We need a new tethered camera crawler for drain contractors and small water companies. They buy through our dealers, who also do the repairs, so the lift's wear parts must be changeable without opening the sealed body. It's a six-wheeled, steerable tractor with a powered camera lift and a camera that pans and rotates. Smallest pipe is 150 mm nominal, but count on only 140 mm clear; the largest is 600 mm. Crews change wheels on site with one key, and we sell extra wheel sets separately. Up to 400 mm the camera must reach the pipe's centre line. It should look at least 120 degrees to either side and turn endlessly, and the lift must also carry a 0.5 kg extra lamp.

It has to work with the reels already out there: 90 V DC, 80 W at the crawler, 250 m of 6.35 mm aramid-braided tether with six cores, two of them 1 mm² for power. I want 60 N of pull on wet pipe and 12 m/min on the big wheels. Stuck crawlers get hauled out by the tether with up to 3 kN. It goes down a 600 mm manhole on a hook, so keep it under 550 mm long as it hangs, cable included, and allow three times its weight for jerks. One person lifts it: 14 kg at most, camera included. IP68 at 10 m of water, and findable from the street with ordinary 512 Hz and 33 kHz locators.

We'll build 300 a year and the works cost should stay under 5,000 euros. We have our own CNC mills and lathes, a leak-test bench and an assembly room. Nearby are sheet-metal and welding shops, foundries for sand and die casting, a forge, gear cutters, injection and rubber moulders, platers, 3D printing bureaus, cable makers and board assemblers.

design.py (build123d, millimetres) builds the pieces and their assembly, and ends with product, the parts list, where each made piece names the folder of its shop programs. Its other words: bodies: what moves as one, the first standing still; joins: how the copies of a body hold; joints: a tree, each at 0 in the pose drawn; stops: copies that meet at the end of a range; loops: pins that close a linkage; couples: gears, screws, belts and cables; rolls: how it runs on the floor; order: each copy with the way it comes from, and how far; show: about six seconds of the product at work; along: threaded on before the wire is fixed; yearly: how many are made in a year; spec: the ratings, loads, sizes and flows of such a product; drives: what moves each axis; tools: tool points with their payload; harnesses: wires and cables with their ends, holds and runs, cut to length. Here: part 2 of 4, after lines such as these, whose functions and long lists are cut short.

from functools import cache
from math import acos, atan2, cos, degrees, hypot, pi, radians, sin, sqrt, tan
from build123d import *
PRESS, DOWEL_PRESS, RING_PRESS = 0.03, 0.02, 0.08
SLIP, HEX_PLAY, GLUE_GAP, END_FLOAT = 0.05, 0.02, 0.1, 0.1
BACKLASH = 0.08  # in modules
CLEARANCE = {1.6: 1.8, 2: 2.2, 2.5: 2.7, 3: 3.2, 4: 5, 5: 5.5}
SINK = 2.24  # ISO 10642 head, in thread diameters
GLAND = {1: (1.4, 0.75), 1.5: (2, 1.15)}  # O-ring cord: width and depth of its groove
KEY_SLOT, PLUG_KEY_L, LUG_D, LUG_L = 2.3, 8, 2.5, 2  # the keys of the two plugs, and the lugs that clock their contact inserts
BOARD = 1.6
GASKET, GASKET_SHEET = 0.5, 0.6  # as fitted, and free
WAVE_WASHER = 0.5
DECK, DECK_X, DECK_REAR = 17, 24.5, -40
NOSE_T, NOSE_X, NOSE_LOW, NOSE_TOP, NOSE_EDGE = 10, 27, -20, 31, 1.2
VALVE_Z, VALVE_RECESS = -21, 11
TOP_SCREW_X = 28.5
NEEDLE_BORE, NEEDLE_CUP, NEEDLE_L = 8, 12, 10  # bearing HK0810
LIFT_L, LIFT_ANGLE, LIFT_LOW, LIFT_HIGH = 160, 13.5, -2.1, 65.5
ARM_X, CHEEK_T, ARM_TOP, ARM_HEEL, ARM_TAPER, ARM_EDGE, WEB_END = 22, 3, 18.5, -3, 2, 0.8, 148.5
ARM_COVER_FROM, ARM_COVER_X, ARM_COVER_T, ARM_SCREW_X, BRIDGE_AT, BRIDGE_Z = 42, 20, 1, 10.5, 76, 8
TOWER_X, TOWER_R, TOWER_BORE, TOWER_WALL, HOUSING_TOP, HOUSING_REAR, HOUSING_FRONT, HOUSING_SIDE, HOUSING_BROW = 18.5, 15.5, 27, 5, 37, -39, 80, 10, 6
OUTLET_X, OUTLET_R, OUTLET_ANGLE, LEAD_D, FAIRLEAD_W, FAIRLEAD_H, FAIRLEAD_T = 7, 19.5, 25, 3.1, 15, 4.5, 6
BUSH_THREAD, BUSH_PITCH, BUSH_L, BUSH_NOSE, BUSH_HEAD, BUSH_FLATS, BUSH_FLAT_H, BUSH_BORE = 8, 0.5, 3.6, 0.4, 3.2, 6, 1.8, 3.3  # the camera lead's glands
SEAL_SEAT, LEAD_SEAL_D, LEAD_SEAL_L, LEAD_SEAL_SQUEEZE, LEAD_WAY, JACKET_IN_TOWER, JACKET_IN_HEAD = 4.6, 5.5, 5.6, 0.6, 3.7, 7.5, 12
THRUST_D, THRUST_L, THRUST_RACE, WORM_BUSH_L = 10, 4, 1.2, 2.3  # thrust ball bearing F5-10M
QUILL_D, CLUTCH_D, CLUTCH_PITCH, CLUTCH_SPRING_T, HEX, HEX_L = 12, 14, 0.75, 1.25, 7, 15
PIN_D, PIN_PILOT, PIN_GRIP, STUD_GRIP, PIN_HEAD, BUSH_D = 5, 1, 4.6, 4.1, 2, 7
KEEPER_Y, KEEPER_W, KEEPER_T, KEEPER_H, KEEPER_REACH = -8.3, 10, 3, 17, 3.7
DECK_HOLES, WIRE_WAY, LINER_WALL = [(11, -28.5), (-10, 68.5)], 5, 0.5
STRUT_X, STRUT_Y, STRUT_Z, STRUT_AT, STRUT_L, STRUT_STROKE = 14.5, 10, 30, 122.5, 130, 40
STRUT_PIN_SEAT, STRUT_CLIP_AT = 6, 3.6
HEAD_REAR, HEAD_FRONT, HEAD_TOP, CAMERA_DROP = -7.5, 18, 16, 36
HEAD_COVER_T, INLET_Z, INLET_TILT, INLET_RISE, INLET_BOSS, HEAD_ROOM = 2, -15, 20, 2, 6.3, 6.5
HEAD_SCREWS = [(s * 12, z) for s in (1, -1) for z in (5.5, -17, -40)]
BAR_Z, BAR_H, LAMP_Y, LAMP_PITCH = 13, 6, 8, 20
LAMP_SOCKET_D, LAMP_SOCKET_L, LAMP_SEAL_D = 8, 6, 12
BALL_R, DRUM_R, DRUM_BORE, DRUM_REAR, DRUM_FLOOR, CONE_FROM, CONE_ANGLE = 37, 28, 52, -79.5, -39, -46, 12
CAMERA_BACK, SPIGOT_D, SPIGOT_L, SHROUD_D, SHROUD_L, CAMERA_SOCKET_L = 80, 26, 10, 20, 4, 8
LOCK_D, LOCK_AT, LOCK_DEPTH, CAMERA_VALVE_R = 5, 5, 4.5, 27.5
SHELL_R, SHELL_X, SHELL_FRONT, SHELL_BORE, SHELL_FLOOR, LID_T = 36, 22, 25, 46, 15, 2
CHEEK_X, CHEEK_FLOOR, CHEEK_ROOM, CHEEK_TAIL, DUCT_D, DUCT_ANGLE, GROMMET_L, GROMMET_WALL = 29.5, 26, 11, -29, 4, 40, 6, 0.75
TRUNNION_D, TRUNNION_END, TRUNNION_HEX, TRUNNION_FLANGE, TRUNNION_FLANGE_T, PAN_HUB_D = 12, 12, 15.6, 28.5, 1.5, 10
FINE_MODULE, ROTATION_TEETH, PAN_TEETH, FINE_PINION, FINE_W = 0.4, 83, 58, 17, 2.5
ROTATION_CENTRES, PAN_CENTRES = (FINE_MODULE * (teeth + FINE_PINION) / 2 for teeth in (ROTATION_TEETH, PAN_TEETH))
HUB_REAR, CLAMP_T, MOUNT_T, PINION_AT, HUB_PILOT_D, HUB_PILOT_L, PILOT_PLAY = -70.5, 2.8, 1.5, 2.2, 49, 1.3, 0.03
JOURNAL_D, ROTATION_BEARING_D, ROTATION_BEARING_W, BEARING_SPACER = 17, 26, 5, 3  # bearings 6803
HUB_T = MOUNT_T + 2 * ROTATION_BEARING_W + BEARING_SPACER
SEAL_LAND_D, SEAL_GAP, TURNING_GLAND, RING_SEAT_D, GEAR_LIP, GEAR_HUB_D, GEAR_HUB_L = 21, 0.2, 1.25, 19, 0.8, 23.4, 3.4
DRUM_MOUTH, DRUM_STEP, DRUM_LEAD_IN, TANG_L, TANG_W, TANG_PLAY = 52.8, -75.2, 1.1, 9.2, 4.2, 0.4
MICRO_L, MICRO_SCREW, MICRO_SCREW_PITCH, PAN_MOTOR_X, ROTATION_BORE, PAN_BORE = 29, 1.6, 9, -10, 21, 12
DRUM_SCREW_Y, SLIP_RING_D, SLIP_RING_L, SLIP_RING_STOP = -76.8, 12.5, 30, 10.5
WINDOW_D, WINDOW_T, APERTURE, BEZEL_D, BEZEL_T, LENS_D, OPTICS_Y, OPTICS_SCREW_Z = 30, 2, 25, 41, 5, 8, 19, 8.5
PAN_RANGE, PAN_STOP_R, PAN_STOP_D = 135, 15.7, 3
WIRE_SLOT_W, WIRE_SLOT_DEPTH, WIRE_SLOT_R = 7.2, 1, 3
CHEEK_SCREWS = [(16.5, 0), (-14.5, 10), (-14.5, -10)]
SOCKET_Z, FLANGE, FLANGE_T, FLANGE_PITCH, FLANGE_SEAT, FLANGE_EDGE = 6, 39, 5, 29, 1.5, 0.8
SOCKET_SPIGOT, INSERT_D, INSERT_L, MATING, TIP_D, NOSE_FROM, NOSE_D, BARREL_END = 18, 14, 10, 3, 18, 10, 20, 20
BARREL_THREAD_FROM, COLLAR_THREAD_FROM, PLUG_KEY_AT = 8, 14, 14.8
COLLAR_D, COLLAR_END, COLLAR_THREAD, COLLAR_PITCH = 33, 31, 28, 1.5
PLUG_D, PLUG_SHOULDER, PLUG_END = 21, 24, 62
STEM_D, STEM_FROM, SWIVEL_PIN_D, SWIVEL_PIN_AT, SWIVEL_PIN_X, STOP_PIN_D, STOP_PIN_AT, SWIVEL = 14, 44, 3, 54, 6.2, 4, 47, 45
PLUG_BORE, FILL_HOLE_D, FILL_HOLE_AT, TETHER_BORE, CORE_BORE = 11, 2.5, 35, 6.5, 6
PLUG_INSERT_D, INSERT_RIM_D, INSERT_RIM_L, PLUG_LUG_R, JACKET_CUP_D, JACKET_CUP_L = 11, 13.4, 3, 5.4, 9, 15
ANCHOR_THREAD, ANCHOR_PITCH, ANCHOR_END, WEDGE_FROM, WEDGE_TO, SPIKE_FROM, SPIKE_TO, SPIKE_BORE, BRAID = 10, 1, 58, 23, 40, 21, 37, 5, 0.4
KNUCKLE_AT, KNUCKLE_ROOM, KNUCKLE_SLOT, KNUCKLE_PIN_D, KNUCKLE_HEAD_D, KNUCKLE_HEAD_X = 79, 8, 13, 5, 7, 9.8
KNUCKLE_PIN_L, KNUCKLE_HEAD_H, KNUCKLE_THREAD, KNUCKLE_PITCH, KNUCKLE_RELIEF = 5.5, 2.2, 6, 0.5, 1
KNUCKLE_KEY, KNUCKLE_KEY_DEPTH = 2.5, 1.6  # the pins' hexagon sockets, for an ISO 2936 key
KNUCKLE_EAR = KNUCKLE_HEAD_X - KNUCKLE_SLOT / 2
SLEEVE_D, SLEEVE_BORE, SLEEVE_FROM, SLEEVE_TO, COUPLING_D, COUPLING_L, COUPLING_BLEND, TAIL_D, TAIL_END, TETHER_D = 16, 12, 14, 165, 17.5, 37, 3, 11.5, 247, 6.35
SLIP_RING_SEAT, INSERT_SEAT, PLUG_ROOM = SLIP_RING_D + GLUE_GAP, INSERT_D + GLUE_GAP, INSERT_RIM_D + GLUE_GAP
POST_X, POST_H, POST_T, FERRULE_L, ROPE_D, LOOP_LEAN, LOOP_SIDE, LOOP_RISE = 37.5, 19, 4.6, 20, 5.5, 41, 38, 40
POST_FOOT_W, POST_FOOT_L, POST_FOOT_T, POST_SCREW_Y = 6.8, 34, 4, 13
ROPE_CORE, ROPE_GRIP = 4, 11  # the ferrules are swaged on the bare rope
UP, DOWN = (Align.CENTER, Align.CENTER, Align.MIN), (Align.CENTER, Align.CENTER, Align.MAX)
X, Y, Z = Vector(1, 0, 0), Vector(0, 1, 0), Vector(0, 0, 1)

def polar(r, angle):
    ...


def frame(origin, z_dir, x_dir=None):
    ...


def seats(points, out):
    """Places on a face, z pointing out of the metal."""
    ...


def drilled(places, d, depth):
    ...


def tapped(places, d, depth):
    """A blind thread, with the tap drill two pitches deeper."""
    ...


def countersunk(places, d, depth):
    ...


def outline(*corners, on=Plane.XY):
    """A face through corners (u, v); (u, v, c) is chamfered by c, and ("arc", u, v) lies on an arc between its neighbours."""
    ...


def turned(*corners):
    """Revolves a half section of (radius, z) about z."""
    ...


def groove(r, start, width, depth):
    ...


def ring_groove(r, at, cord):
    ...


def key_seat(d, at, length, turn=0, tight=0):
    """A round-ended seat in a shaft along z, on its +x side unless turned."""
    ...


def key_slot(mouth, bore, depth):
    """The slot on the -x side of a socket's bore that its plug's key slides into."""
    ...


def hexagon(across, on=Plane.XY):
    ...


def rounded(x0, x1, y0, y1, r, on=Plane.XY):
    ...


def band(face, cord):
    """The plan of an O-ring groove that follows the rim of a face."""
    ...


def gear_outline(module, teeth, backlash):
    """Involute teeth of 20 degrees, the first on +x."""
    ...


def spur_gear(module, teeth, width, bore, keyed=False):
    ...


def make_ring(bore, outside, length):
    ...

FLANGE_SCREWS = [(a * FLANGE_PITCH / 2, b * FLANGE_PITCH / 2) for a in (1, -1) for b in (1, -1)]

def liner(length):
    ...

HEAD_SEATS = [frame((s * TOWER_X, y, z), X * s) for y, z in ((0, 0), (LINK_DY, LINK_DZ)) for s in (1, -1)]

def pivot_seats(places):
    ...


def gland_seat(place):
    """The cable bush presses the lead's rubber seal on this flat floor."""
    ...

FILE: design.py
def make_link_keeper():
    """Hangs between the well's wall and a link, and keeps the link on its stud. It lifts out from under the rail, so the link is changed with the hull shut."""
    face, back = ARM_X + 2 * END_FLOAT - TOP_SCREW_X, DECK_X - TOP_SCREW_X
    with BuildPart() as keeper:
        with BuildSketch() as plan:
            with Locations((face, 0)):
                Rectangle(KEEPER_REACH - face, KEEPER_W, align=(Align.MIN, Align.CENTER))
            fillet(plan.vertices().group_by(Axis.X)[-1], 3.2)
        extrude(amount=-KEEPER_T)
        with Locations(((face + back) / 2, 0)):
            Box(back - face, KEEPER_W, KEEPER_H, align=DOWN)
        countersunk([Pos(0, 0)], 2.5, KEEPER_T)
    return keeper.part


def make_strut_pin():
    """Stays in the housing. Its clip is pulled upward, and the strut's eye slides off into the well."""
    seat, r, end = (PIN_D + PRESS) / 2, PIN_D / 2 - 0.01, STRUT_CLIP_AT + 2
    with BuildPart() as pin:
        turned((0, -STRUT_PIN_SEAT), (seat, -STRUT_PIN_SEAT, 0.4), (seat, 0), (r, 0.4), *groove(r, STRUT_CLIP_AT, 0.8, r - 2), (r, end, 0.3), (0, end))  # DIN 6799, size 4
    return pin.part


def make_strut_stud():
    with BuildPart() as stud:
        turned((1.5, 0), (PIN_D / 2 - 0.01, 0, 0.15), (PIN_D / 2 - 0.01, STUD_GRIP), (4, STUD_GRIP), (4, STUD_GRIP + PIN_HEAD, 0.4), (1.5, STUD_GRIP + PIN_HEAD))
    return stud.part


def make_lift_arm():
    """A channel, open below; y runs along its top face from the rear pivot."""
    inside = ARM_X - CHEEK_T
    (tip_y, tip_z), (strut_y, strut_z) = polar(LIFT_L, ARM_TAPER), polar(STRUT_AT, ARM_TAPER)
    heel = ARM_HEEL + 4 / tan(radians(LIFT_HIGH - ARM_TAPER)), ARM_TOP - 4  # this face of the web comes to lie flat on the housing's ledge
    with BuildPart() as arm:
        with BuildSketch(Plane.YZ) as flank:
            add(outline((-6.5, 0), ("arc", *polar(6.5, 225)), (0, -6.5), (tip_y, tip_z - 6.5), ("arc", tip_y + 7.5, tip_z + 1), (tip_y, tip_z + 8.5), (WEB_END, ARM_TOP), (ARM_HEEL, ARM_TOP), heel))
            fillet(flank.vertices().sort_by_distance(heel)[0], 5.2)
        extrude(amount=ARM_X, both=True)
        chamfer(arm.edges().filter_by(Axis.Y).group_by(Axis.Z)[-1], ARM_EDGE)
        with BuildSketch(Plane.XY.offset(ARM_TOP - 4)) as channel:
            Rectangle(2 * inside, 4 * LIFT_L)
            with Locations((0, BRIDGE_AT)):
                Rectangle(2 * ARM_X, 10, mode=Mode.SUBTRACT)
            with Locations((STRUT_X + 2, strut_y)):
                Polygon((0, 4), (0, -4), (4, -8), (4, 8), align=None, mode=Mode.SUBTRACT)  # the strut's boss
            fillet(channel.vertices().filter_by(lambda v: abs(v.X) > inside - 1), 3.2)
        extrude(amount=-30, mode=Mode.SUBTRACT)
        with Locations((0, BRIDGE_AT, BRIDGE_Z), (0, strut_y, strut_z - 3.5)):
            Box(2 * inside, 20, 30, align=DOWN, mode=Mode.SUBTRACT)
        extrude(rounded(-inside, inside, -20, 24, 3.2, Plane.XY.offset(TOWER_R + 0.5)), -5, mode=Mode.SUBTRACT)  # clears the tower
        extrude(rounded(-inside, inside, WEB_END - 2, LIFT_L + 20, 3.2), ARM_TOP, mode=Mode.SUBTRACT)  # clears the head block
        extrude(rounded(-8, 8, WEB_END - 15, WEB_END + 5, 3.2), ARM_TOP - 2.7, mode=Mode.SUBTRACT)  # clears the raised head's gland
        extrude(rounded(-ARM_COVER_X - 0.2, ARM_COVER_X + 0.2, ARM_COVER_FROM - 0.2, LIFT_L + 20, 3.2, Plane.XY.offset(ARM_TOP)), -ARM_COVER_T, mode=Mode.SUBTRACT)
        for y0, y1 in ((ARM_COVER_FROM + 5, BRIDGE_AT - 5), (BRIDGE_AT + 5, WEB_END - 9)):  # service windows
            extrude(rounded(-15, 15, y0, y1, 4), ARM_TOP, mode=Mode.SUBTRACT)
        with BuildSketch(Plane.XY.offset(ARM_TOP)):  # wash-out slots
            with Locations(*[(s * ARM_SCREW_X, ARM_COVER_FROM - 10) for s in (1, -1)]):
                SlotOverall(15, 6.4, rotation=90)
        extrude(amount=-5, mode=Mode.SUBTRACT)
        drilled([Pos(s * ARM_SCREW_X, BRIDGE_AT, ARM_TOP) for s in (1, -1)], CLEARANCE[3], ARM_TOP)
        drilled(seats([(ARM_X, tip_y, tip_z)], X), BUSH_D, 2 * ARM_X)
        countersunk(seats([(ARM_X, strut_y, strut_z)], X), 3, ARM_X - STRUT_X)
        with BuildSketch(Plane.YZ):
            RegularPolygon((HEX + HEX_PLAY) / 2, 6, major_radius=False)
        extrude(amount=ARM_X, both=True, mode=Mode.SUBTRACT)
    return arm.part


def make_arm_cover():
    with BuildPart() as cover:
        extrude(rounded(-ARM_COVER_X, ARM_COVER_X, ARM_COVER_FROM, WEB_END, 3), ARM_COVER_T)
        drilled([Pos(s * ARM_SCREW_X, BRIDGE_AT, ARM_COVER_T) for s in (1, -1)], 3.4, ARM_COVER_T)
    return cover.part


def make_cable_clamp():
    """Keeps the camera lead up in the arm; the lead feeds through it as the lift moves, so that no slack builds up at either pivot. The folded arm stands on its legs."""
    with BuildPart() as clamp:
        extrude(rounded(-14, 14, -4, 4, 3, Plane.XY.offset(-FAIRLEAD_T)), FAIRLEAD_T - FAIRLEAD_H)
        for x0, x1 in ((-14, -FAIRLEAD_W / 2), (FAIRLEAD_W / 2, 14)):
            extrude(rounded(x0, x1, -4, 4, 3), -FAIRLEAD_H)
        drilled([Pos(s * ARM_SCREW_X, 0) for s in (1, -1)], 3, FAIRLEAD_T)
    return clamp.part


def make_guide_link():
    with BuildPart() as link:
        with BuildSketch() as plan:
            Rectangle(LIFT_L, 7, align=(Align.MIN, Align.CENTER))
            with Locations((0, 0), (LIFT_L, 0)):
                Circle(5.3)
            fillet(plan.vertices().filter_by(lambda v: abs(v.Y) > 1), 6)
            with Locations((0, 0), (LIFT_L, 0)):
                Circle(BUSH_D / 2, mode=Mode.SUBTRACT)
        extrude(amount=CHEEK_T)
    return link.part


def cable_bush_blank():
    r, neck, cup, nose, floor = BUSH_THREAD / 2, BUSH_THREAD / 2 - 0.4, LEAD_SEAL_D / 2, -BUSH_L - BUSH_NOSE, LEAD_SEAL_L - LEAD_SEAL_SQUEEZE - SEAL_SEAT
    with BuildPart() as blank:
        turned((cup, nose), (neck, nose), (neck, -BUSH_L), (r, 0.4 - BUSH_L), (r, BUSH_HEAD - BUSH_FLAT_H - 0.5), (neck, BUSH_HEAD - BUSH_FLAT_H - 0.1), (neck, BUSH_HEAD, 0.3),
               (BUSH_BORE / 2, BUSH_HEAD, 1), (BUSH_BORE / 2, floor), (cup, floor))
    return blank.part


def make_cable_bush():
    """The screw of a clamping gland. It seats on nothing but the rubber in its cup, which it squeezes on to 5 mm of the jacket, to hold 50 N; 0.6 mm of travel are left."""
    with BuildPart() as part:
        add(cable_bush_blank())
        with Locations(*[(0, s * (BUSH_FLATS / 2 + 1), BUSH_HEAD) for s in (1, -1)]):
            Box(10, 2, BUSH_FLAT_H, align=DOWN, mode=Mode.SUBTRACT)
    return part.part


def make_lead_seal():
    return make_ring(LEAD_D, LEAD_SEAL_D, LEAD_SEAL_L)


def head_outline(half, top):
    return outline((half, top), (-half, top), (-half, -CAMERA_DROP), ("arc", 0, -CAMERA_DROP - half), (half, -CAMERA_DROP))


def head_room(low=-CAMERA_DROP - 8):
    return rounded(-8, 8, low, 1, 4.5)


HEAD_BACK = frame((0, HEAD_REAR, 0), -Y, X)
COVER_INLET = Pos(0, INLET_Z, HEAD_COVER_T + INLET_RISE) * Rot(INLET_TILT, 0, 0)
MOUTH = frame((0, HEAD_FRONT, -CAMERA_DROP), Y, -Z)
LAMP = Pos(0, LAMP_Y, HEAD_TOP)
LOCK_SEAT = frame((0, HEAD_FRONT - LOCK_AT, -CAMERA_DROP - TOWER_X), -Z)
LAMP_SEATS = [LAMP * Pos(s * LAMP_PITCH / 2, 0) for s in (1, -1)]


def make_head_block():
    socket_floor = SPIGOT_L + CAMERA_SOCKET_L
    with BuildPart() as head:
        extrude(HEAD_BACK * head_outline(TOWER_X, HEAD_TOP), HEAD_REAR - HEAD_FRONT)
        extrude(HEAD_BACK * head_room(), -HEAD_ROOM, mode=Mode.SUBTRACT)
        extrude(HEAD_BACK * head_room(-11.5), HEAD_REAR - LAMP_Y - 3.5, mode=Mode.SUBTRACT)
        extrude(HEAD_BACK * head_room(INLET_Z - 1), -HEAD_ROOM - 4, mode=Mode.SUBTRACT)  # for the end of the lead's jacket
        # the camera's socket
        for d, top, depth, lead_in in ((SPIGOT_D, 0, SPIGOT_L, 0.8), (SHROUD_D, SPIGOT_L, SHROUD_L + 0.2, 0.6)):
            drilled([MOUTH], d, top + depth)
            with Locations(MOUTH * Pos(0, 0, -top)):
                Cone(d / 2, d / 2 + lead_in, lead_in, align=DOWN, mode=Mode.SUBTRACT)
        drilled([MOUTH], SLIP_RING_SEAT, socket_floor)
        drilled([MOUTH], SLIP_RING_STOP, socket_floor + 2)
        drilled([MOUTH * Pos(-SLIP_RING_D / 2, 0)], LUG_D, socket_floor)
        key_slot(MOUTH, SPIGOT_D, SPIGOT_L)
        drilled([LOCK_SEAT], LOCK_D, 8)
        pivot_seats(HEAD_SEATS)
        tapped([HEAD_BACK * Pos(*p) for p in [*HEAD_SCREWS, (0, BAR_Z)]], 2.5, 6.5)
        # the auxiliary lamp's seat
        tapped(LAMP_SEATS, 3, 7)
        drilled([LAMP], LAMP_SEAL_D, GLAND[1][1])
        drilled([LAMP], LAMP_SOCKET_D + GLUE_GAP, GLAND[1][1] + LAMP_SOCKET_L)
        drilled([LAMP], LAMP_SOCKET_D - 2, HEAD_TOP)
    return head.part


def make_head_gasket():
    with BuildPart() as gasket:
        extrude(head_outline(TOWER_X - 2, BAR_Z - BAR_H / 2 - 0.1), GASKET_SHEET)
        extrude(head_room(), GASKET_SHEET, mode=Mode.SUBTRACT)
        drilled([Pos(x, z, GASKET_SHEET) for x, z in HEAD_SCREWS], CLEARANCE[2.5], GASKET_SHEET)
    return gasket.part


def make_head_cover():
    with BuildPart() as cover:
        extrude(head_outline(TOWER_X - 2, BAR_Z - BAR_H / 2 - 0.1), HEAD_COVER_T)
        top = (COVER_INLET * Pos(0, INLET_BOSS)).position
        extrude(outline((INLET_Z - INLET_RISE / tan(radians(INLET_TILT)), HEAD_COVER_T), (top.Y, HEAD_COVER_T), (top.Y, top.Z), on=Plane.YZ), 6, both=True)  # the gland points down the arm
        extrude(rounded(-5, 5, INLET_Z - 4.5, INLET_Z + 7.5, 3), -3)
        gland_seat(COVER_INLET)
        countersunk([Pos(x, z, HEAD_COVER_T) for x, z in HEAD_SCREWS], 2.5, HEAD_COVER_T)
    return cover.part


def make_wear_bar():
    with BuildPart() as bar:
        extrude(rounded(-TOWER_X, TOWER_X, -BAR_H / 2, BAR_H / 2 + 1, 2), GASKET + HEAD_COVER_T)
        countersunk([Pos(0, 0, GASKET + HEAD_COVER_T)], 2.5, 3)
    return bar.part


def make_lamp_blank():
    """Seals the contacts of the auxiliary lamp when none is fitted."""
    with BuildPart() as blank:
        extrude(rounded(-17, 17, HEAD_REAR + 1 - LAMP_Y, HEAD_FRONT - 1 - LAMP_Y, 3), 2)
        countersunk([Pos(s * LAMP_PITCH / 2, 0, 2) for s in (1, -1)], 3, 2)
    return blank.part


# ---------------------------------------------------------------- lowering loop
def eye_flats(thickness, start):
    for s in (1, -1):
        with Locations((s * (thickness / 2 + 5), 0, start)):
            Box(10, 20, 20, align=UP, mode=Mode.SUBTRACT)


def make_loop_post():
    """An eye plate; its two screws set it square to the loop's axis."""
    end = POST_FOOT_L / 2
    with BuildPart() as post:
        with BuildSketch(Plane.YZ) as flank:
            add(outline((-end, 0), (end, 0), (end, POST_FOOT_T, 0.5), (6.5, POST_FOOT_T), (5.5, POST_H), ("arc", 0, POST_H + 5.3), (-5.5, POST_H), (-6.5, POST_FOOT_T), (-end, POST_FOOT_T, 0.5)))
            fillet(flank.vertices().sort_by_distance((0, POST_FOOT_T))[:2], 3.2)
        extrude(amount=POST_FOOT_W / 2, both=True)
        eye_flats(POST_T, POST_H - 7)
        pivot_seats(seats([(POST_T / 2, 0, POST_H)], X))
        drilled([Pos(0, s * POST_SCREW_Y, POST_FOOT_T) for s in (1, -1)], CLEARANCE[3], POST_FOOT_T)
    return post.part


def loop_ferrule_blank():
    with BuildPart() as ferrule:
        turned((0, -FERRULE_L), (3.8, -FERRULE_L, 0.4), (3.8, 4.5, 1.5), (0, 4.5))
        drilled(seats([(0, 0, -FERRULE_L)], -Z), ROPE_CORE, ROPE_GRIP)
    return ferrule.part


def make_loop_ferrule():
    with BuildPart() as ferrule:
        add(loop_ferrule_blank())
        eye_flats(3, -6.5)
        drilled(seats([(1.5, 0, 0)], X), PIN_D + 0.1, 3)
    return ferrule.part


LOOP_X = POST_X + POST_T / 2 + 1.5


def make_loop_rope():
    with BuildPart() as rope:
        with BuildLine() as path:
            Line((LOOP_X, FERRULE_L), (LOOP_X, LOOP_SIDE))
            RadiusArc((LOOP_X, LOOP_SIDE), (LOOP_X - LOOP_RISE, LOOP_SIDE + LOOP_RISE), -LOOP_RISE)
            Line((LOOP_X - LOOP_RISE, LOOP_SIDE + LOOP_RISE), (0, LOOP_SIDE + LOOP_RISE))
            mirror(about=Plane.YZ)
        with BuildSketch(Plane((LOOP_X, FERRULE_L, 0), z_dir=Y)):
            Circle(ROPE_D / 2)
        sweep(path=path.wire())
        with Locations(*seats([(s * LOOP_X, FERRULE_L, 0) for s in (1, -1)], Y)):
            Cylinder(ROPE_CORE / 2, ROPE_GRIP, align=DOWN)
    return rope.part


# ---------------------------------------------------------------- camera
ROTATION = frame((0, 0, 0), Y, -Z)  # z along the rotation axis, x toward its motor
PAN = frame((0, 0, 0), X, -Y)  # z along the pan axis, x toward its motor
FRONT = frame((0, SHELL_FRONT, 0), Y, X)
HUB_SCREWS = [polar(20.5, a) for a in (60, 180, 300)]
DRUM_SEATS = [Rot(0, 0, a) * frame((DRUM_R, 0, DRUM_SCREW_Y), X) for a in (30, 150, 270)]
LID_SCREWS = [polar(25.8, a) for a in (0, 120, 240)]
BEZEL_SCREWS = [polar(17.7, a) for a in (60, 120, 240, 300)]
CHASSIS_SCREWS = [(0, s * 18) for s in (1, -1)]
DUCT = frame((CHEEK_X - 2, CHEEK_TAIL, 0), (*polar(1, 90 - DUCT_ANGLE), 0))
PAN_STOP = frame((-CHEEK_X, 0, PAN_STOP_R), -X)
ROTATION_GEAR_AT = HUB_REAR + MOUNT_T - PINION_AT - FINE_W
RETAINER_AT, BEARINGS_AT = ROTATION_GEAR_AT + GEAR_HUB_L + END_FLOAT, HUB_REAR + MOUNT_T
CONTACTS_AT = -CAMERA_BACK - SPIGOT_L
SPINDLE_SEALS = (CONTACTS_AT - SHROUD_L / 2, DRUM_REAR + 2.6)
CAP_SEAL_AT, LID_SEAL_AT, PAN_SEAL_AT, TRUNNION_SEAL_AT = HUB_REAR - 2.3, 17.8, 20.6, 24.6
TRUNNION_SCREWS = [(0, s * 8.6) for s in (1, -1)]
PAN_GEAR_AT = PINION_AT - PAN_MOTOR_X
CAMERA_VALVE = frame((0, CAMERA_VALVE_R, 0), Y)


def micro_motor_seat(place):
    drilled([place], 4.1, MOUNT_T)
    countersunk([place * Pos(0, s * MICRO_SCREW_PITCH / 2) for s in (1, -1)], MICRO_SCREW, MOUNT_T)


def spindle_blank():
    r, shroud, rear, clip = (SPIGOT_D - SLIP) / 2, (SHROUD_D - SLIP) / 2, CONTACTS_AT - SHROUD_L, HUB_REAR + HUB_T
    land, seat, journal, width = SEAL_LAND_D / 2, RING_SEAT_D / 2, JOURNAL_D / 2, GLAND[1.5][0]
    with BuildPart() as spindle:
        turned((SLIP_RING_SEAT / 2, rear, 0.4), (shroud, rear, 0.4), *ring_groove(shroud, SPINDLE_SEALS[0], 1.5), (shroud, CONTACTS_AT), (r, CONTACTS_AT, 0.5), (r, -CAMERA_BACK), (land, -CAMERA_BACK),
               *groove(land, SPINDLE_SEALS[1] - width / 2, width, TURNING_GLAND - SEAL_GAP), (land, ROTATION_GEAR_AT, 0.2), (seat, ROTATION_GEAR_AT), (seat, RETAINER_AT, 0.3), (journal, RETAINER_AT),
               *groove(journal, clip, 1.1, 0.4), (journal, clip + 2.3, 0.4), (SLIP_RING_STOP / 2, clip + 2.3), (SLIP_RING_STOP / 2, CONTACTS_AT + SLIP_RING_L), (SLIP_RING_SEAT / 2, CONTACTS_AT + SLIP_RING_L))
    return spindle.part


def make_spindle():
    """The camera's spigot. Its key enters the head 5 mm before the contacts meet; the seal sits on the shroud round the pins, and passes clear of key slot and lock screw."""
    with BuildPart() as spindle:
        add(spindle_blank())
        key_seat(SPIGOT_D, CONTACTS_AT + SPIGOT_L / 2, PLUG_KEY_L, 180, DOWEL_PRESS)
        drilled(seats([((SPIGOT_D - SLIP) / 2, 0, -CAMERA_BACK - LOCK_AT)], X), LOCK_D + 0.1, LOCK_DEPTH)  # the lock screw's seat
        drilled([Pos(-SLIP_RING_D / 2, 0, CONTACTS_AT + LUG_L + GLUE_GAP)], LUG_D, 2 * SHROUD_L)
    return spindle.part


def rotation_gear_blank():
    tip, lip, bore = FINE_MODULE * (ROTATION_TEETH + 2) / 2, (RING_SEAT_D + SLIP) / 2, ROTATION_BORE / 2
    with BuildPart() as blank:
        turned((lip, 0, 0.2), (tip, 0), (tip, FINE_W), (GEAR_HUB_D / 2, FINE_W), (GEAR_HUB_D / 2, GEAR_HUB_L), (bore, GEAR_HUB_L, 0.2), (bore, GEAR_LIP), (lip, GEAR_LIP))
    return blank.part


def make_rotation_gear():
    """Its lip is centred on the spindle and keeps the tolerance ring in. It slips between the spindle's shoulder and the retainer, which keep it square."""
    with BuildPart() as gear:
        add(rotation_gear_blank())
        with BuildSketch():
            Circle(DRUM_R)
            add(gear_outline(FINE_MODULE, ROTATION_TEETH, BACKLASH * FINE_MODULE), mode=Mode.SUBTRACT)
        extrude(amount=FINE_W, mode=Mode.SUBTRACT)
    return gear.part


def make_gear_retainer():
    """Held between the spindle's step and the rear bearing's inner ring."""
    bore, length = (JOURNAL_D + SLIP) / 2, BEARINGS_AT - RETAINER_AT
    with BuildPart() as retainer:
        turned((bore, 0), (GEAR_HUB_D / 2, 0), (GEAR_HUB_D / 2, length - 0.3), (9.8, length - 0.3), (9.8, length), (bore, length))
    return retainer.part


def make_inner_spacer():
    return make_ring(JOURNAL_D + 2 * SLIP, 19.6, BEARING_SPACER)


def make_outer_spacer():
    return make_ring(23.5, ROTATION_BEARING_D - 2 * SLIP, BEARING_SPACER)


def make_pan_gear():
    return spur_gear(FINE_MODULE, PAN_TEETH, FINE_W, PAN_BORE)


def pan_hub_blank():
    r, inner, collar, outer = PAN_HUB_D / 2, 0.2 - PAN_MOTOR_X, MOUNT_T - PAN_MOTOR_X + END_FLOAT, SHELL_FLOOR + 0.5
    with BuildPart() as hub:
        turned((HEX / 2, inner), (r, inner, 0.4), (r, collar), (r + 2, collar), (r + 2, PAN_GEAR_AT), (r, PAN_GEAR_AT), (r, outer, 0.5), (HEX / 2, outer, 0.6))
    return hub.part


def make_pan_hub():
    """The pan gear is pressed against its collar on the bench. The chassis centres it until the trunnion's hexagon slides in."""
    with BuildPart() as hub:
        add(pan_hub_blank())
        extrude(hexagon(HEX + HEX_PLAY), SHELL_X, mode=Mode.SUBTRACT)
    return hub.part


def make_camera_pinion():
    with BuildPart() as pinion:
        extrude(gear_outline(FINE_MODULE, FINE_PINION, BACKLASH * FINE_MODULE), FINE_W)
        extrude(d_section(3, SLIP), FINE_W, mode=Mode.SUBTRACT)
    return pinion.part


def drum_cap_blank():
    """Its rim is centred on the hub's pilot, and so on the bearings."""
    r, mouth, bore, step, rim = (DRUM_BORE - SLIP) / 2, (DRUM_MOUTH - SLIP) / 2, SEAL_LAND_D / 2 + SEAL_GAP, DRUM_STEP - END_FLOAT, HUB_REAR + HUB_PILOT_L
    with BuildPart() as cap:
        turned((bore, DRUM_REAR + 0.7), (bore + 0.4, DRUM_REAR), (mouth, DRUM_REAR, 0.3), (mouth, step), (r, step + 0.4), *ring_groove(r, CAP_SEAL_AT, 1), (r, rim, 0.5),
               (HUB_PILOT_D / 2, rim, 0.2), (HUB_PILOT_D / 2, HUB_REAR), (bore, HUB_REAR))
    return cap.part

def make_drum_cap():
    with BuildPart() as cap:
        add(drum_cap_blank())
        with BuildSketch(Plane.XY.offset(HUB_REAR)):
            Circle(17.6)
            with Locations((ROTATION_CENTRES, 0)):
                Circle(4.3)
        extrude(amount=ROTATION_GEAR_AT - 0.5 - HUB_REAR, mode=Mode.SUBTRACT)
        tapped([Pos(x, y, HUB_REAR) for x, y in HUB_SCREWS], 2, 4.8)
        tapped(DRUM_SEATS, 2, 6.8)
    return cap.part


def rotation_hub_blank():
    r, pilot, seat = DRUM_BORE / 2 - SLIP, (HUB_PILOT_D - PILOT_PLAY) / 2, ROTATION_BEARING_D / 2
    with BuildPart() as hub:
        turned((seat - 1, 0), (pilot, 0, 0.3), (pilot, MOUNT_T + 0.5), (r, MOUNT_T + 0.5, 0.3), (r, HUB_T, 0.5), (seat, HUB_T, 0.3), (seat, MOUNT_T), (seat - 1, MOUNT_T))
    return hub.part


def make_rotation_hub():
    with BuildPart() as hub:
        add(rotation_hub_blank())
        extrude(rounded(ROTATION_CENTRES - 5.7, DRUM_R + 3, -7, 7, 2.1, Plane.XY.offset(MOUNT_T)), HUB_T, mode=Mode.SUBTRACT)
        micro_motor_seat(frame((ROTATION_CENTRES, 0, 0), -Z, X))
        drilled([Pos(x, y, HUB_T) for x, y in HUB_SCREWS], CLEARANCE[2], HUB_T)
    return hub.part


def drum_disc(opening, thickness):
    with BuildPart() as disc:
        Cylinder(DRUM_BORE / 2 - 1, thickness, align=UP)
        extrude(opening, thickness, mode=Mode.SUBTRACT)
        extrude(rounded(ROTATION_CENTRES - 6, DRUM_R + 3, -7.5, 7.5, 2.1), thickness, mode=Mode.SUBTRACT)
        drilled([Pos(x, y, thickness) for x, y in HUB_SCREWS], CLEARANCE[2], thickness)
    return disc.part


def make_clamp_ring():
    return drum_disc(Face(Wire.make_circle(ROTATION_BEARING_D / 2 - 1)), CLAMP_T)


def tang(play=0.0):
    return rounded(-TANG_L / 2 - play, TANG_L / 2 + play, -TANG_W / 2 - play, TANG_W / 2 + play, 1)


def make_camera_board():
    """Its slot turns the slip ring's tang and leaves it free to float. The slip ring's plug passes the slot, so the board lifts off."""
    return drum_disc(tang(TANG_PLAY), BOARD)


def fork_blank():
    """The drum's mouth is wider than the seal, which passes the screw holes free and is then squeezed by a cone of 20 degrees."""
    with BuildPart() as fork:
        revolve(outline((0, DRUM_FLOOR), (DRUM_BORE / 2, DRUM_FLOOR), (DRUM_BORE / 2, DRUM_STEP + DRUM_LEAD_IN), (DRUM_MOUTH / 2, DRUM_STEP), (DRUM_MOUTH / 2, DRUM_REAR, 0.5),
                        (DRUM_R, DRUM_REAR, 0.3), (DRUM_R, CONE_FROM), polar(BALL_R, -CONE_ANGLE), ("arc", *polar(BALL_R, 20)), polar(BALL_R, 48), (0, polar(BALL_R, 48)[1])), Axis.Y)
    return fork.part


def cheek_room(more=0.0):
    with BuildSketch() as room:
        Circle(CHEEK_ROOM + more)
        with Locations((CHEEK_TAIL / 2, 0)):
            SlotCenterToCenter(-CHEEK_TAIL, WIRE_WAY + 2 * more)
        fillet(room.vertices().filter_by(lambda v: -15 < v.X < -5), 4 - more)
    return room.face()


def cheek(s):
    return frame((s * CHEEK_X, 0, 0), X * s, Y)


def make_fork():
    gap = SHELL_X + 0.5
    throat = -sqrt((SHELL_R + 1.6) ** 2 - gap**2)
    with BuildPart() as fork:
        add(fork_blank())
        with BuildSketch() as room:
            add(outline((gap, BALL_R), (-gap, BALL_R), (-gap, throat), ("arc", 0, -SHELL_R - 0.7), (gap, throat)))
            fillet(room.vertices().group_by(Axis.Y)[0], 6.2)
        extrude(amount=BALL_R, both=True, mode=Mode.SUBTRACT)
        for s in (1, -1):
            with Locations(cheek(s)):
                Box(100, 80, 10, align=UP, mode=Mode.SUBTRACT)
            extrude(cheek(s) * cheek_room(), CHEEK_X - TRUNNION_FLANGE, dir=X * -s, mode=Mode.SUBTRACT)
            with BuildSketch(Plane(cheek(s))):
                Circle(TRUNNION_D / 2 + 0.5)
                with Locations((CHEEK_TAIL / 2, 0)):
                    SlotCenterToCenter(-CHEEK_TAIL, WIRE_WAY)
            extrude(amount=CHEEK_FLOOR - CHEEK_X, mode=Mode.SUBTRACT)
            with Locations(cheek(s) * Pos(0, 0, CHEEK_FLOOR - CHEEK_X)):
                Cone(TRUNNION_D / 2, TRUNNION_D / 2 + 0.4, 0.4, align=DOWN, mode=Mode.SUBTRACT)
            tapped([cheek(s) * Pos(*p, TRUNNION_FLANGE - CHEEK_X) for p in TRUNNION_SCREWS], 2, 4)
            extrude(cheek(s) * band(cheek_room(1.6), 1), GLAND[1][1], dir=X * -s, mode=Mode.SUBTRACT)
            drilled([cheek(s)], TRUNNION_D, CHEEK_X - SHELL_X)
            tapped([cheek(s) * Pos(*p) for p in CHEEK_SCREWS], 2, 4.4)
        # the head harness is threaded through the right trunnion's seat first, and its eleven wires lie side by side in this slot as the ball slides in
        half = WIRE_SLOT_W / 2 + WIRE_SLOT_R
        extrude(rounded(gap - 8, gap + WIRE_SLOT_DEPTH, -half, half, WIRE_SLOT_R, Plane.XZ), -BALL_R, mode=Mode.SUBTRACT)
        drilled([DUCT * Pos(0, 0, 6)], DUCT_D, 22)
        drilled([PAN_STOP], PAN_STOP_D - DOWEL_PRESS, CHEEK_X - SHELL_X)
        countersunk([ROTATION * seat for seat in DRUM_SEATS], 2, 3)
    return fork.part


def make_cheek_cap():
    """Completes the ball over the pan pivot and its wire way."""
    lean = degrees(acos((21 - 6) / CHEEK_TAIL))
    tail = lambda angle: (CHEEK_TAIL + polar(6, angle)[0], polar(6, angle)[1])
    with BuildPart() as cap:
        extrude(outline(polar(21, -lean), ("arc", 21, 0), polar(21, lean), tail(lean), ("arc", *tail(180)), tail(-lean)), BALL_R)
        add(cheek(1).inverse() * Rot(0, 180, 0) * fork_blank(), mode=Mode.INTERSECT)
        drilled(seats([(0, 0, 0)], -Z), 2 * CHEEK_ROOM, 4)
        screws = [Pos(x, y, 10) for x, y in CHEEK_SCREWS]
        drilled(screws, 4.2, 8.8)
        drilled(screws, CLEARANCE[2], 10)
    return cap.part


def trunnion_blank():
    bore, seat, land, shoulder = WIRE_WAY / 2, (TRUNNION_D - HEX_PLAY) / 2, (TRUNNION_D - 2 * SLIP) / 2, 19 + END_FLOAT / 2
    rim, top = CHEEK_ROOM - 0.4, TRUNNION_FLANGE + TRUNNION_FLANGE_T
    with BuildPart() as part:
        turned((bore, TRUNNION_END, 0.2), (4, TRUNNION_END, 0.8), (4, shoulder), (4.6, shoulder), (4.6, 19.3), (land, 19.3), *ring_groove(land, PAN_SEAL_AT, 1), (land, SHELL_X + 0.2), (seat, SHELL_X + 0.5),
               *ring_groove(seat, TRUNNION_SEAL_AT, 1), (seat, TRUNNION_FLANGE), (rim, TRUNNION_FLANGE), (rim, top, 0.3), (bore, top))
    return part.part


def make_trunnion():
    """A slip fit held by two screws, so that the ball comes out for service. The wires leave it through the slot."""
    with BuildPart() as part:
        add(trunnion_blank())
        with BuildSketch():
            Circle(TRUNNION_D / 2)
            add(hexagon(HEX), mode=Mode.SUBTRACT)
        extrude(amount=TRUNNION_HEX, mode=Mode.SUBTRACT)
        with Locations((0, 0, CHEEK_FLOOR)):
            Box(2 * CHEEK_ROOM, WIRE_WAY + 0.4, 10, align=UP, mode=Mode.SUBTRACT)
        drilled([Pos(*p, TRUNNION_FLANGE + TRUNNION_FLANGE_T) for p in TRUNNION_SCREWS], CLEARANCE[2], TRUNNION_FLANGE_T)
    return part.part


def make_trunnion_liner():
    return liner(15)


def make_duct_grommet():
    """Grips the head harness, so that the pan's twist ends here."""
    return make_ring(DUCT_D - GLUE_GAP - 2 * GROMMET_WALL, DUCT_D - GLUE_GAP, GROMMET_L)


def shell_radius(x):
    return sqrt(SHELL_R**2 - x**2)


def camera_housing_blank():
    top = SHELL_X - LID_T
    with BuildPart() as housing:
        turned((6, -SHELL_X, 0.3), (shell_radius(SHELL_X), -SHELL_X), ("arc", SHELL_R, 0), (shell_radius(top), top), (SHELL_BORE / 2, top, 0.5), (SHELL_BORE / 2, -SHELL_FLOOR),
               (5.2, -SHELL_FLOOR), (5.2, -SHELL_FLOOR - 0.5), (6, -SHELL_FLOOR - 0.5))
    return housing.part


def front_flat():
    with Locations(PAN.inverse() * FRONT):
        Box(80, 80, 20, align=UP, mode=Mode.SUBTRACT)


def make_camera_housing():
    """A slice of the ball; z is the pan axis, and it looks along -x."""
    front = PAN.inverse() * FRONT
    with BuildPart() as housing:
        add(camera_housing_blank())
        front_flat()
        drilled([front], APERTURE, 10)
        with BuildSketch(Plane(front)):
            Circle(APERTURE / 2 + 0.9 + GLAND[1][0])
            Circle(APERTURE / 2 + 0.9, mode=Mode.SUBTRACT)
        extrude(amount=-GLAND[1][1], mode=Mode.SUBTRACT)
        tapped([front * Pos(*p) for p in BEZEL_SCREWS], 2, 3.7)
        tapped([Pos(x, y, SHELL_X - LID_T) for x, y in LID_SCREWS], 2, 4.8)
        tapped([Pos(x, y, -SHELL_FLOOR) for x, y in CHASSIS_SCREWS], 2, 3.8)
        drilled([CAMERA_VALVE * Pos(0, 0, 10)], VALVE_RECESS, 10)  # fill valve
        drilled([CAMERA_VALVE], 5, 6)
        with BuildSketch(Plane.XY.offset(-SHELL_X)):  # the stop pin's track
            reach = PAN_RANGE - degrees(0.1 / PAN_STOP_R)
            SlotArc(Edge.make_three_point_arc(*[polar(PAN_STOP_R, -90 + k * reach) for k in (-1, 0, 1)]), PAN_STOP_D + 0.2)
        extrude(amount=1.3, mode=Mode.SUBTRACT)
    return housing.part


def camera_lid_blank():
    r, joint = (SHELL_BORE - SLIP) / 2, SHELL_X - LID_T
    with BuildPart() as lid:
        turned((5.2, SHELL_FLOOR), (r, SHELL_FLOOR, 0.5), *ring_groove(r, LID_SEAL_AT, 1), (r, joint), (shell_radius(joint + 0.3), joint), (shell_radius(joint + 0.3), joint + 0.3),
               ("arc", shell_radius(joint + 1), joint + 1), (shell_radius(SHELL_X), SHELL_X), (6, SHELL_X, 0.3), (6, SHELL_FLOOR + 0.5), (5.2, SHELL_FLOOR + 0.5))
    return lid.part


def make_camera_lid():
    with BuildPart() as lid:
        add(camera_lid_blank())
        front_flat()
        with BuildSketch(Plane.XY.offset(SHELL_FLOOR)):
            Circle(21.3)
            Circle(8, mode=Mode.SUBTRACT)
        extrude(amount=SHELL_X - LID_T - SHELL_FLOOR, mode=Mode.SUBTRACT)
        countersunk([Pos(x, y, SHELL_X) for x, y in LID_SCREWS], 2, LID_T)
    return lid.part


def make_camera_chassis():
    """Bridges the pan gear, and carries the pan motor, the image module and the LED board."""
    under = PAN_MOTOR_X - MOUNT_T
    with BuildPart() as chassis:
        with BuildSketch(Plane.XY.offset(-SHELL_FLOOR)):
            Circle(SHELL_BORE / 2 - 0.6)
            split(bisect_by=Plane.YZ.offset(-OPTICS_Y))
        extrude(amount=SHELL_FLOOR + PAN_MOTOR_X)
        with Locations((0, 0, under)):
            Box(SHELL_BORE, 28, 5, align=DOWN, mode=Mode.SUBTRACT)
        with Locations((1 - OPTICS_Y, 0, PAN_MOTOR_X)):
            Box(2, 22, 7 - PAN_MOTOR_X, align=UP)
        drilled(seats([(-OPTICS_Y, 0, 0)], -X), LENS_D + 0.1, 2)
        drilled(seats([(-OPTICS_Y, s * OPTICS_SCREW_Z, 0) for s in (1, -1)], -X), CLEARANCE[2], 2)
        micro_motor_seat(frame((PAN_CENTRES, 0, under), -Z, X))
        drilled([Pos(0, 0, PAN_MOTOR_X)], PAN_HUB_D + 0.2, MOUNT_T)
        countersunk([Pos(x, y, PAN_MOTOR_X) for x, y in CHASSIS_SCREWS], 2, 5)
    return chassis.part


def make_led_board():
    with BuildPart() as board:
        Cylinder(APERTURE / 2 - 0.25, BOARD, align=UP)
        Hole(LENS_D / 2 + 0.25)
        drilled([Pos(0, s * OPTICS_SCREW_Z, BOARD) for s in (1, -1)], CLEARANCE[2], BOARD)
    return board.part


def make_lens_hood():
    """Pressed between board and window, it keeps the LEDs' glare out of the lens."""
    return make_ring(LENS_D, LENS_D + 2, SHELL_FRONT - OPTICS_Y - BOARD + 0.2)


def make_bezel():
    seat, depth = WINDOW_D / 2 + 0.1, WINDOW_T + SLIP
    with BuildPart() as bezel:
        turned((seat, 0), (BEZEL_D / 2, 0), (BEZEL_D / 2, BEZEL_T, 0.4), (APERTURE / 2 + 0.5, BEZEL_T, 1.8), (APERTURE / 2 + 0.5, depth), (seat, depth))
        countersunk([Pos(x, y, BEZEL_T) for x, y in BEZEL_SCREWS], 2, BEZEL_T)
    return bezel.part


# ---------------------------------------------------------------- tether connector
SOCKET_SEAL_AT, PLUG_SEAL_AT, STEM_SEAL_AT = -NOSE_T - 3, MATING + 3, PLUG_END - 3
BARB_R = SLEEVE_BORE / 2 + 0.04
NOTCH_FLOOR = STOP_PIN_AT + STOP_PIN_D / 2 + 0.3
INSERT_LUG_R = (INSERT_D - LUG_D) / 2 - 0.1
INSERT_RIM_AT = MATING + INSERT_L - INSERT_RIM_L


def socket_blank():
    r, thread, front = (SOCKET_SPIGOT - SLIP) / 2, COLLAR_THREAD / 2, -NOSE_T - 6
    with BuildPart() as socket:
        turned((PLUG_BORE / 2, front, 1.5), (r, front, 0.5), *ring_groove(r, SOCKET_SEAL_AT, 1.5), (r, 0), (26.5, 0), (26.5, FLANGE_T), (thread - 1.2, FLANGE_T), (thread - 1.2, BARREL_THREAD_FROM),
               (thread, BARREL_THREAD_FROM), (thread, BARREL_END, 1.1), (NOSE_D / 2, BARREL_END, 0.5), (NOSE_D / 2, NOSE_FROM - 0.2), (TIP_D / 2, NOSE_FROM - 0.2, 0.7), (TIP_D / 2, MATING),
               (INSERT_SEAT / 2, MATING), (INSERT_SEAT / 2, MATING - INSERT_L), (PLUG_BORE / 2, MATING - INSERT_L))
    return socket.part


def make_socket():
    with BuildPart() as socket:
        add(socket_blank())
        extrude(rounded(-FLANGE / 2, FLANGE / 2, -FLANGE / 2, FLANGE / 2, 4.5), 30, both=True, mode=Mode.INTERSECT)
        chamfer(socket.faces().filter_by(Plane.XY).filter_by_position(Axis.Z, FLANGE_T - 0.1, FLANGE_T + 0.1)[0].outer_wire().edges(), FLANGE_EDGE)
        key_slot(Pos(0, 0, BARREL_END), NOSE_D, BARREL_END - NOSE_FROM - 0.3)
        drilled([Pos(-INSERT_LUG_R, 0, MATING - INSERT_L)], LUG_D, INSERT_L)
        screws = [Pos(x, y, FLANGE_T) for x, y in FLANGE_SCREWS]
        drilled(screws, 6.5, FLANGE_T - FLANGE_SEAT)
        drilled(screws, CLEARANCE[3], FLANGE_T)
    return socket.part


def make_collar():
    """Its thread is set back, so that it catches only after the plug's key has entered its slot."""
    r, thread, front = COLLAR_D / 2, COLLAR_THREAD / 2, FLANGE_T + 2
    with BuildPart() as collar:
        turned((thread + 0.1, front, 0.3), (r, front, 0.5), (r, COLLAR_END, 1), (PLUG_D / 2 + 0.1, COLLAR_END, 0.3), (PLUG_D / 2 + 0.1, PLUG_SHOULDER),
               (thread + 0.2, PLUG_SHOULDER), (thread + 0.2, BARREL_END), (thread, BARREL_END), (thread, COLLAR_THREAD_FROM), (thread + 0.1, COLLAR_THREAD_FROM))
    return collar.part


def plug_body_blank():
    r, tip, nose, front = PLUG_D / 2, (TIP_D - SLIP) / 2, (NOSE_D - SLIP) / 2, MATING + 0.2
    seat = (PLUG_INSERT_D + GLUE_GAP) / 2
    with BuildPart() as plug:
        turned((seat, front), (tip, front, 0.6), *ring_groove(tip, PLUG_SEAL_AT, 1.5), (tip, NOSE_FROM), (nose, NOSE_FROM, 0.3), (nose, BARREL_END),
               (12.5, BARREL_END), (12.5, PLUG_SHOULDER), (r, PLUG_SHOULDER), (r, PLUG_END, 0.5),
               (STEM_D / 2, PLUG_END, 0.6), (STEM_D / 2, STEM_FROM), (PLUG_ROOM / 2, STEM_FROM), (PLUG_ROOM / 2, INSERT_RIM_AT), (seat, INSERT_RIM_AT))
    return plug.part


def make_plug_body():
    """It slides over the contact insert once that is soldered. Its key takes the tether's twist. On the way in, the key enters 9 mm from home, the collar's thread 6 and the contacts 3.5."""
    r = PLUG_D / 2
    with BuildPart() as plug:
        add(plug_body_blank())
        key_seat(NOSE_D, PLUG_KEY_AT, PLUG_KEY_L, 180, DOWEL_PRESS)
        drilled([Pos(-PLUG_LUG_R, 0, INSERT_RIM_AT)], LUG_D, INSERT_L)
        drilled(seats([(s * SWIVEL_PIN_X, r, SWIVEL_PIN_AT) for s in (1, -1)], Y), SWIVEL_PIN_D - DOWEL_PRESS, PLUG_D)  # the boot covers these holes and keeps the pins in
        drilled(seats([(0, r, STOP_PIN_AT)], Y), STOP_PIN_D - DOWEL_PRESS, PLUG_D)
        drilled(seats([(0, r, FILL_HOLE_AT)], Y), FILL_HOLE_D, r)
    return plug.part


def make_plug_boot():
    front, rear, bore = COLLAR_END + 0.5, PLUG_END - 3, PLUG_D / 2 - 0.55  # stretched by 5 % on the plug
    with BuildPart() as boot:
        turned((bore, front), (14.7, front), (14.4, front + 9), ("arc", 13.3, front + 12), (12.6, front + 16), (11.8, rear), (bore, rear))
    return boot.part


def knuckle_fork_blank():
    r, stem, front = PLUG_D / 2, (STEM_D - SLIP) / 2, STEM_FROM + 0.2
    track = groove(stem, SWIVEL_PIN_AT - (SWIVEL_PIN_D + END_FLOAT) / 2, SWIVEL_PIN_D + END_FLOAT, stem - SWIVEL_PIN_X + SWIVEL_PIN_D / 2 + 0.1)
    with BuildPart() as fork:
        turned((CORE_BORE / 2, front, 0.5), (stem, front, 0.5), *track, *ring_groove(stem, STEM_SEAL_AT, 1.5), (stem, PLUG_END + 0.2), (r, PLUG_END + 0.2, 0.5), (r, KNUCKLE_AT),
               ("arc", polar(r, 25)[0], KNUCKLE_AT + polar(r, 25)[1]), (polar(r, 47)[0], KNUCKLE_AT + polar(r, 47)[1]), (5, KNUCKLE_AT + polar(r, 47)[1]),
               (5, KNUCKLE_AT - KNUCKLE_ROOM), (3.8, PLUG_END + 6), (CORE_BORE / 2, PLUG_END + 3.5))  # a bell mouth, so that the cores bend in a wide arc
    return fork.part


def make_knuckle_fork():
    with BuildPart() as fork:
        add(knuckle_fork_blank())
        with Locations((0, 0, KNUCKLE_AT - KNUCKLE_ROOM)):
            Box(KNUCKLE_SLOT, 30, 30, align=UP, mode=Mode.SUBTRACT)
        drilled(seats([(PLUG_D / 2, 0, KNUCKLE_AT)], X), KNUCKLE_THREAD, PLUG_D)
        drilled([frame((s * PLUG_D / 2, 0, KNUCKLE_AT), X * s) for s in (1, -1)], KNUCKLE_HEAD_D + 1, PLUG_D / 2 - KNUCKLE_HEAD_X)
        flank = [Vector(r, -STOP_PIN_D / 2).rotate(Axis.Z, 90 - SWIVEL) for r in (2.1, 12)]  # the stop pins' notches
        notch = outline(*[(p.X, p.Y) for p in flank], *[(-p.X, p.Y) for p in flank[::-1]], on=Plane.XY.offset(STEM_FROM))
        for turn in (0, 180):
            extrude(Rot(0, 0, turn) * notch, NOTCH_FLOOR - STEM_FROM, mode=Mode.SUBTRACT)
    return fork.part


def barbs(start, way, count):
    """Ridges that the sleeve is pushed over."""
    r = BARB_R
    return [p for k in range(count) for p in ((r, start + way * (4 + 6 * k)), (r + 0.3, start + way * (4 + 6 * k)), (r + 0.3, start + way * (4.5 + 6 * k)), (r, start + way * (7 + 6 * k)))]


def knuckle_pin_blank():
    r, thread, head = (KNUCKLE_PIN_D - SLIP) / 2, KNUCKLE_THREAD / 2, KNUCKLE_HEAD_D / 2
    neck = thread - 0.7 * KNUCKLE_PITCH
    with BuildPart() as pin:
        turned((0, -KNUCKLE_PIN_L), (r, -KNUCKLE_PIN_L, 0.3), (r, -KNUCKLE_EAR), (thread, -KNUCKLE_EAR, 0.3), (thread, -KNUCKLE_RELIEF), (neck, -KNUCKLE_RELIEF), (neck, 0),
               (head, 0), (head, 0.8), ("arc", 2.6, 1.7), (1.2, KNUCKLE_HEAD_H), (0, KNUCKLE_HEAD_H))
    return pin.part


def make_knuckle_pin():
    """Screwed into the fork's ear up to its head, with 1.5 N m and thread compound. The tail swings on its plain end, which takes the tether's pull."""
    with BuildPart() as pin:
        add(knuckle_pin_blank())
        drilled([Pos(0, 0, KNUCKLE_HEAD_H)], KNUCKLE_KEY, KNUCKLE_HEAD_H)  # with room for the broach's chips
        hexagon_socket(KNUCKLE_HEAD_H, KNUCKLE_KEY + SLIP, KNUCKLE_KEY_DEPTH)
    return pin.part


def knuckle_tail_blank():
    half, thread, bore = KNUCKLE_ROOM - SLIP, ANCHOR_THREAD / 2, CORE_BORE / 2
    with BuildPart() as tail:
        turned((4.25, -half), (10, -half), (10, SLEEVE_FROM, 0.5), (thread - 0.65, SLEEVE_FROM), (thread - 0.65, SLEEVE_FROM + 1.6), (thread, SLEEVE_FROM + 1.6), (thread, SPIKE_FROM, 0.7),
               (bore, SPIKE_FROM, 0.2), (bore, SLEEVE_FROM - 1), (4.25, KNUCKLE_ROOM))
    return tail.part


def make_knuckle_tail():
    """The tether's anchor screws on to it, and pulls on the pins. Its square heel stops it level, and its back stops it upright."""
    half, collar = KNUCKLE_ROOM - SLIP, SLEEVE_FROM - 3
    with BuildPart() as tail:
        extrude(outline((-half, -half), (0, -half), ("arc", *polar(half, -45)), (half, 0), (half, collar), (-half, collar), on=Plane.YZ), KNUCKLE_SLOT / 2 - 0.1, both=True)
        with Locations((0, 0, collar)):
            Box(30, 30, 40, align=UP)
        add(knuckle_tail_blank(), mode=Mode.INTERSECT)
        with Locations((0, 0, KNUCKLE_ROOM)):
            Box(7, 30, 30, align=DOWN, mode=Mode.SUBTRACT)  # the cores bend here
        drilled(seats([(10, 0, 0)], X), KNUCKLE_PIN_D, 20)
    return tail.part


def wedge(z, less=0.0):
    """A point of the anchor's cone."""
    mouth = (ANCHOR_THREAD - ANCHOR_PITCH) / 2
    return mouth + (TETHER_BORE / 2 - mouth) * (z - WEDGE_FROM) / (WEDGE_TO - WEDGE_FROM) - less, z


def make_anchor_barrel():
    """The tether's aramid braid is spread over the spike and wedged in this cone: the harder the pull, the tighter the grip. The jacket is potted in the cup behind it."""
    thread, thread_end = ANCHOR_THREAD / 2, SPIKE_FROM + 0.4
    with BuildPart() as barrel:
        turned((thread, SLEEVE_FROM), (BARB_R, SLEEVE_FROM), *barbs(SLEEVE_FROM, 1, 4), (BARB_R, ANCHOR_END, 0.8), (JACKET_CUP_D / 2, ANCHOR_END, 0.3),
               (JACKET_CUP_D / 2, ANCHOR_END - JACKET_CUP_L), (TETHER_BORE / 2, ANCHOR_END - JACKET_CUP_L), wedge(WEDGE_TO), wedge(WEDGE_FROM), (wedge(WEDGE_FROM)[0], thread_end), (thread, thread_end))
    return barrel.part


def make_anchor_spike():
    """Hollow for the cores; the knuckle's tail drives it home as the barrel is screwed on."""
    with BuildPart() as spike:
        turned((SPIKE_BORE / 2, SPIKE_FROM, 0.3), (wedge(WEDGE_FROM, BRAID)[0], SPIKE_FROM), wedge(WEDGE_FROM, BRAID), wedge(SPIKE_TO, BRAID), (SPIKE_BORE / 2, SPIKE_TO))
    return spike.part


def make_cable_sleeve():
    return make_ring(SLEEVE_BORE, SLEEVE_D, SLEEVE_TO - SLEEVE_FROM)


def make_sleeve_coupling():
    """Joins the two sleeves that keep the tether from kinking; the pull passes it by."""
    r, stem, bore, neck, end = COUPLING_D / 2, BARB_R, TETHER_BORE / 2, TAIL_D / 2 + 0.6, COUPLING_L + COUPLING_BLEND
    with BuildPart() as coupling:
        turned((bore, -22, 0.5), (stem, -22, 0.8), *barbs(0, -1, 3)[::-1], (stem, 0), (r, 0, 0.8), *groove(r, 3, 1.5, 0.6), (r, COUPLING_L - 2), ("arc", r - 0.45, COUPLING_L - 0.8),
               (r - 1.5, COUPLING_L), ("arc", neck + 0.35, COUPLING_L + 1.3), (neck, end), (TAIL_D / 2, end), (TAIL_D / 2, COUPLING_L - 12), (bore, COUPLING_L - 12))
    return coupling.part


def make_tail_sleeve():
    return make_ring(TETHER_BORE, TAIL_D, TAIL_END - SLEEVE_TO - COUPLING_L + 12)


# ---------------------------------------------------------------- potting
def make_plug_potting():
    """Seals the back of the contact insert, and bonds to the polyurethane sheath in which the cores cross the flooded knuckle."""
    with BuildPart() as potting:
        with Locations((0, 0, MATING + INSERT_L)):
            Cylinder(PLUG_ROOM / 2, FILL_HOLE_AT + 3 - MATING - INSERT_L, align=UP)
        with Locations(frame((0, 0, FILL_HOLE_AT), Y)):
            Cylinder(FILL_HOLE_D / 2, PLUG_D / 2 - 1, align=UP)
    return potting.part


def make_braid_potting():
    """Epoxy wets the braid between spike and barrel, and fills the spike and the cone down to the jacket's cut end."""
    top = SPIKE_FROM + 0.5
    with BuildPart() as potting:
        turned((0, top), (SPIKE_BORE / 2, top), (SPIKE_BORE / 2, SPIKE_TO), wedge(SPIKE_TO, BRAID), wedge(WEDGE_FROM, BRAID), wedge(WEDGE_FROM), wedge(WEDGE_TO), (0, WEDGE_TO))
    return potting.part


def make_jacket_potting():
    """Bonds to the tether's polyurethane jacket and to the primed barrel, and shuts the way from the sleeves to the jacket's end."""
    return make_ring(TETHER_D, JACKET_CUP_D, JACKET_CUP_L - 0.5)


# ---------------------------------------------------------------- bought parts
def hexagon_socket(top, across, depth):
    extrude(hexagon(across, Plane.XY.offset(top)), -depth, mode=Mode.SUBTRACT)


def make_countersunk_screw(d, length):
    with BuildPart() as screw:
        turned((0, -length), (d / 2, -length, 0.1 * d), (d / 2, (1 - SINK) * d / 2), (SINK * d / 2, 0), (0, 0))
        hexagon_socket(0, 0.65 * d, 0.44 * d)
    return screw.part


def make_cap_screw(d, length):
    head, key = {1.6: (3, 1.5), 2: (3.8, 1.5), 2.5: (4.5, 2), 3: (5.5, 2.5), 5: (8.5, 4)}[d]
    with BuildPart() as screw:
        turned((0, -length), (d / 2, -length, 0.12 * d), (d / 2, 0), (head / 2, 0), (head / 2, d, 0.08 * d), (0, d))
        hexagon_socket(d, key, 0.55 * d)
    return screw.part


def make_button_screw(length):
    with BuildPart() as screw:
        turned((0, -length), (1.5, -length, 0.35), (1.5, 0), (2.85, 0), (2.85, 0.25), ("arc", 2.2, 1.1), (1.2, 1.65), (0, 1.65))
        hexagon_socket(1.65, 2, 1)
    return screw.part


def make_set_screw(d, length):
    with BuildPart() as screw:
        turned((0, -length), (d / 2, -length, 0.12 * d), (d / 2, 0), (0, 0))
        hexagon_socket(0, d / 2, 0.39 * length)
    return screw.part


def make_bearing_ring(bore, outside, width):
    with BuildPart() as ring:
        turned((bore / 2, 0, 0.15), (outside / 2, 0, 0.15), (outside / 2, width, 0.15), (bore / 2, width, 0.15))
    return ring.part


def make_wave_washer():
    return make_ring(5.3, 10, WAVE_WASHER)


def make_thrust_bearing():
    """Shaft washer, cage and balls."""
    ball = THRUST_L - 2 * THRUST_RACE
    with BuildPart() as bearing:
        add(make_ring(PIN_D, THRUST_D - 0.2, THRUST_RACE))
        add(make_ring(PIN_D + 0.4, THRUST_D - 0.6, THRUST_L / 2 + 0.3))
        with Locations((0, 0, THRUST_L / 2 - 0.01)):
            with PolarLocations((PIN_D + THRUST_D) / 4, 8):
                Sphere(ball / 2, rotation=(90, 0, 0))
    return bearing.part


def make_needle_cup():
    with BuildPart() as cup:
        Cylinder(NEEDLE_CUP / 2, NEEDLE_L)
        fillet(cup.edges().filter_by(GeomType.CIRCLE), 0.4)
        Cylinder(NEEDLE_CUP / 2 - 0.5, NEEDLE_L - 1, mode=Mode.SUBTRACT)
        Hole(NEEDLE_BORE / 2 + 0.3)
    return cup.part
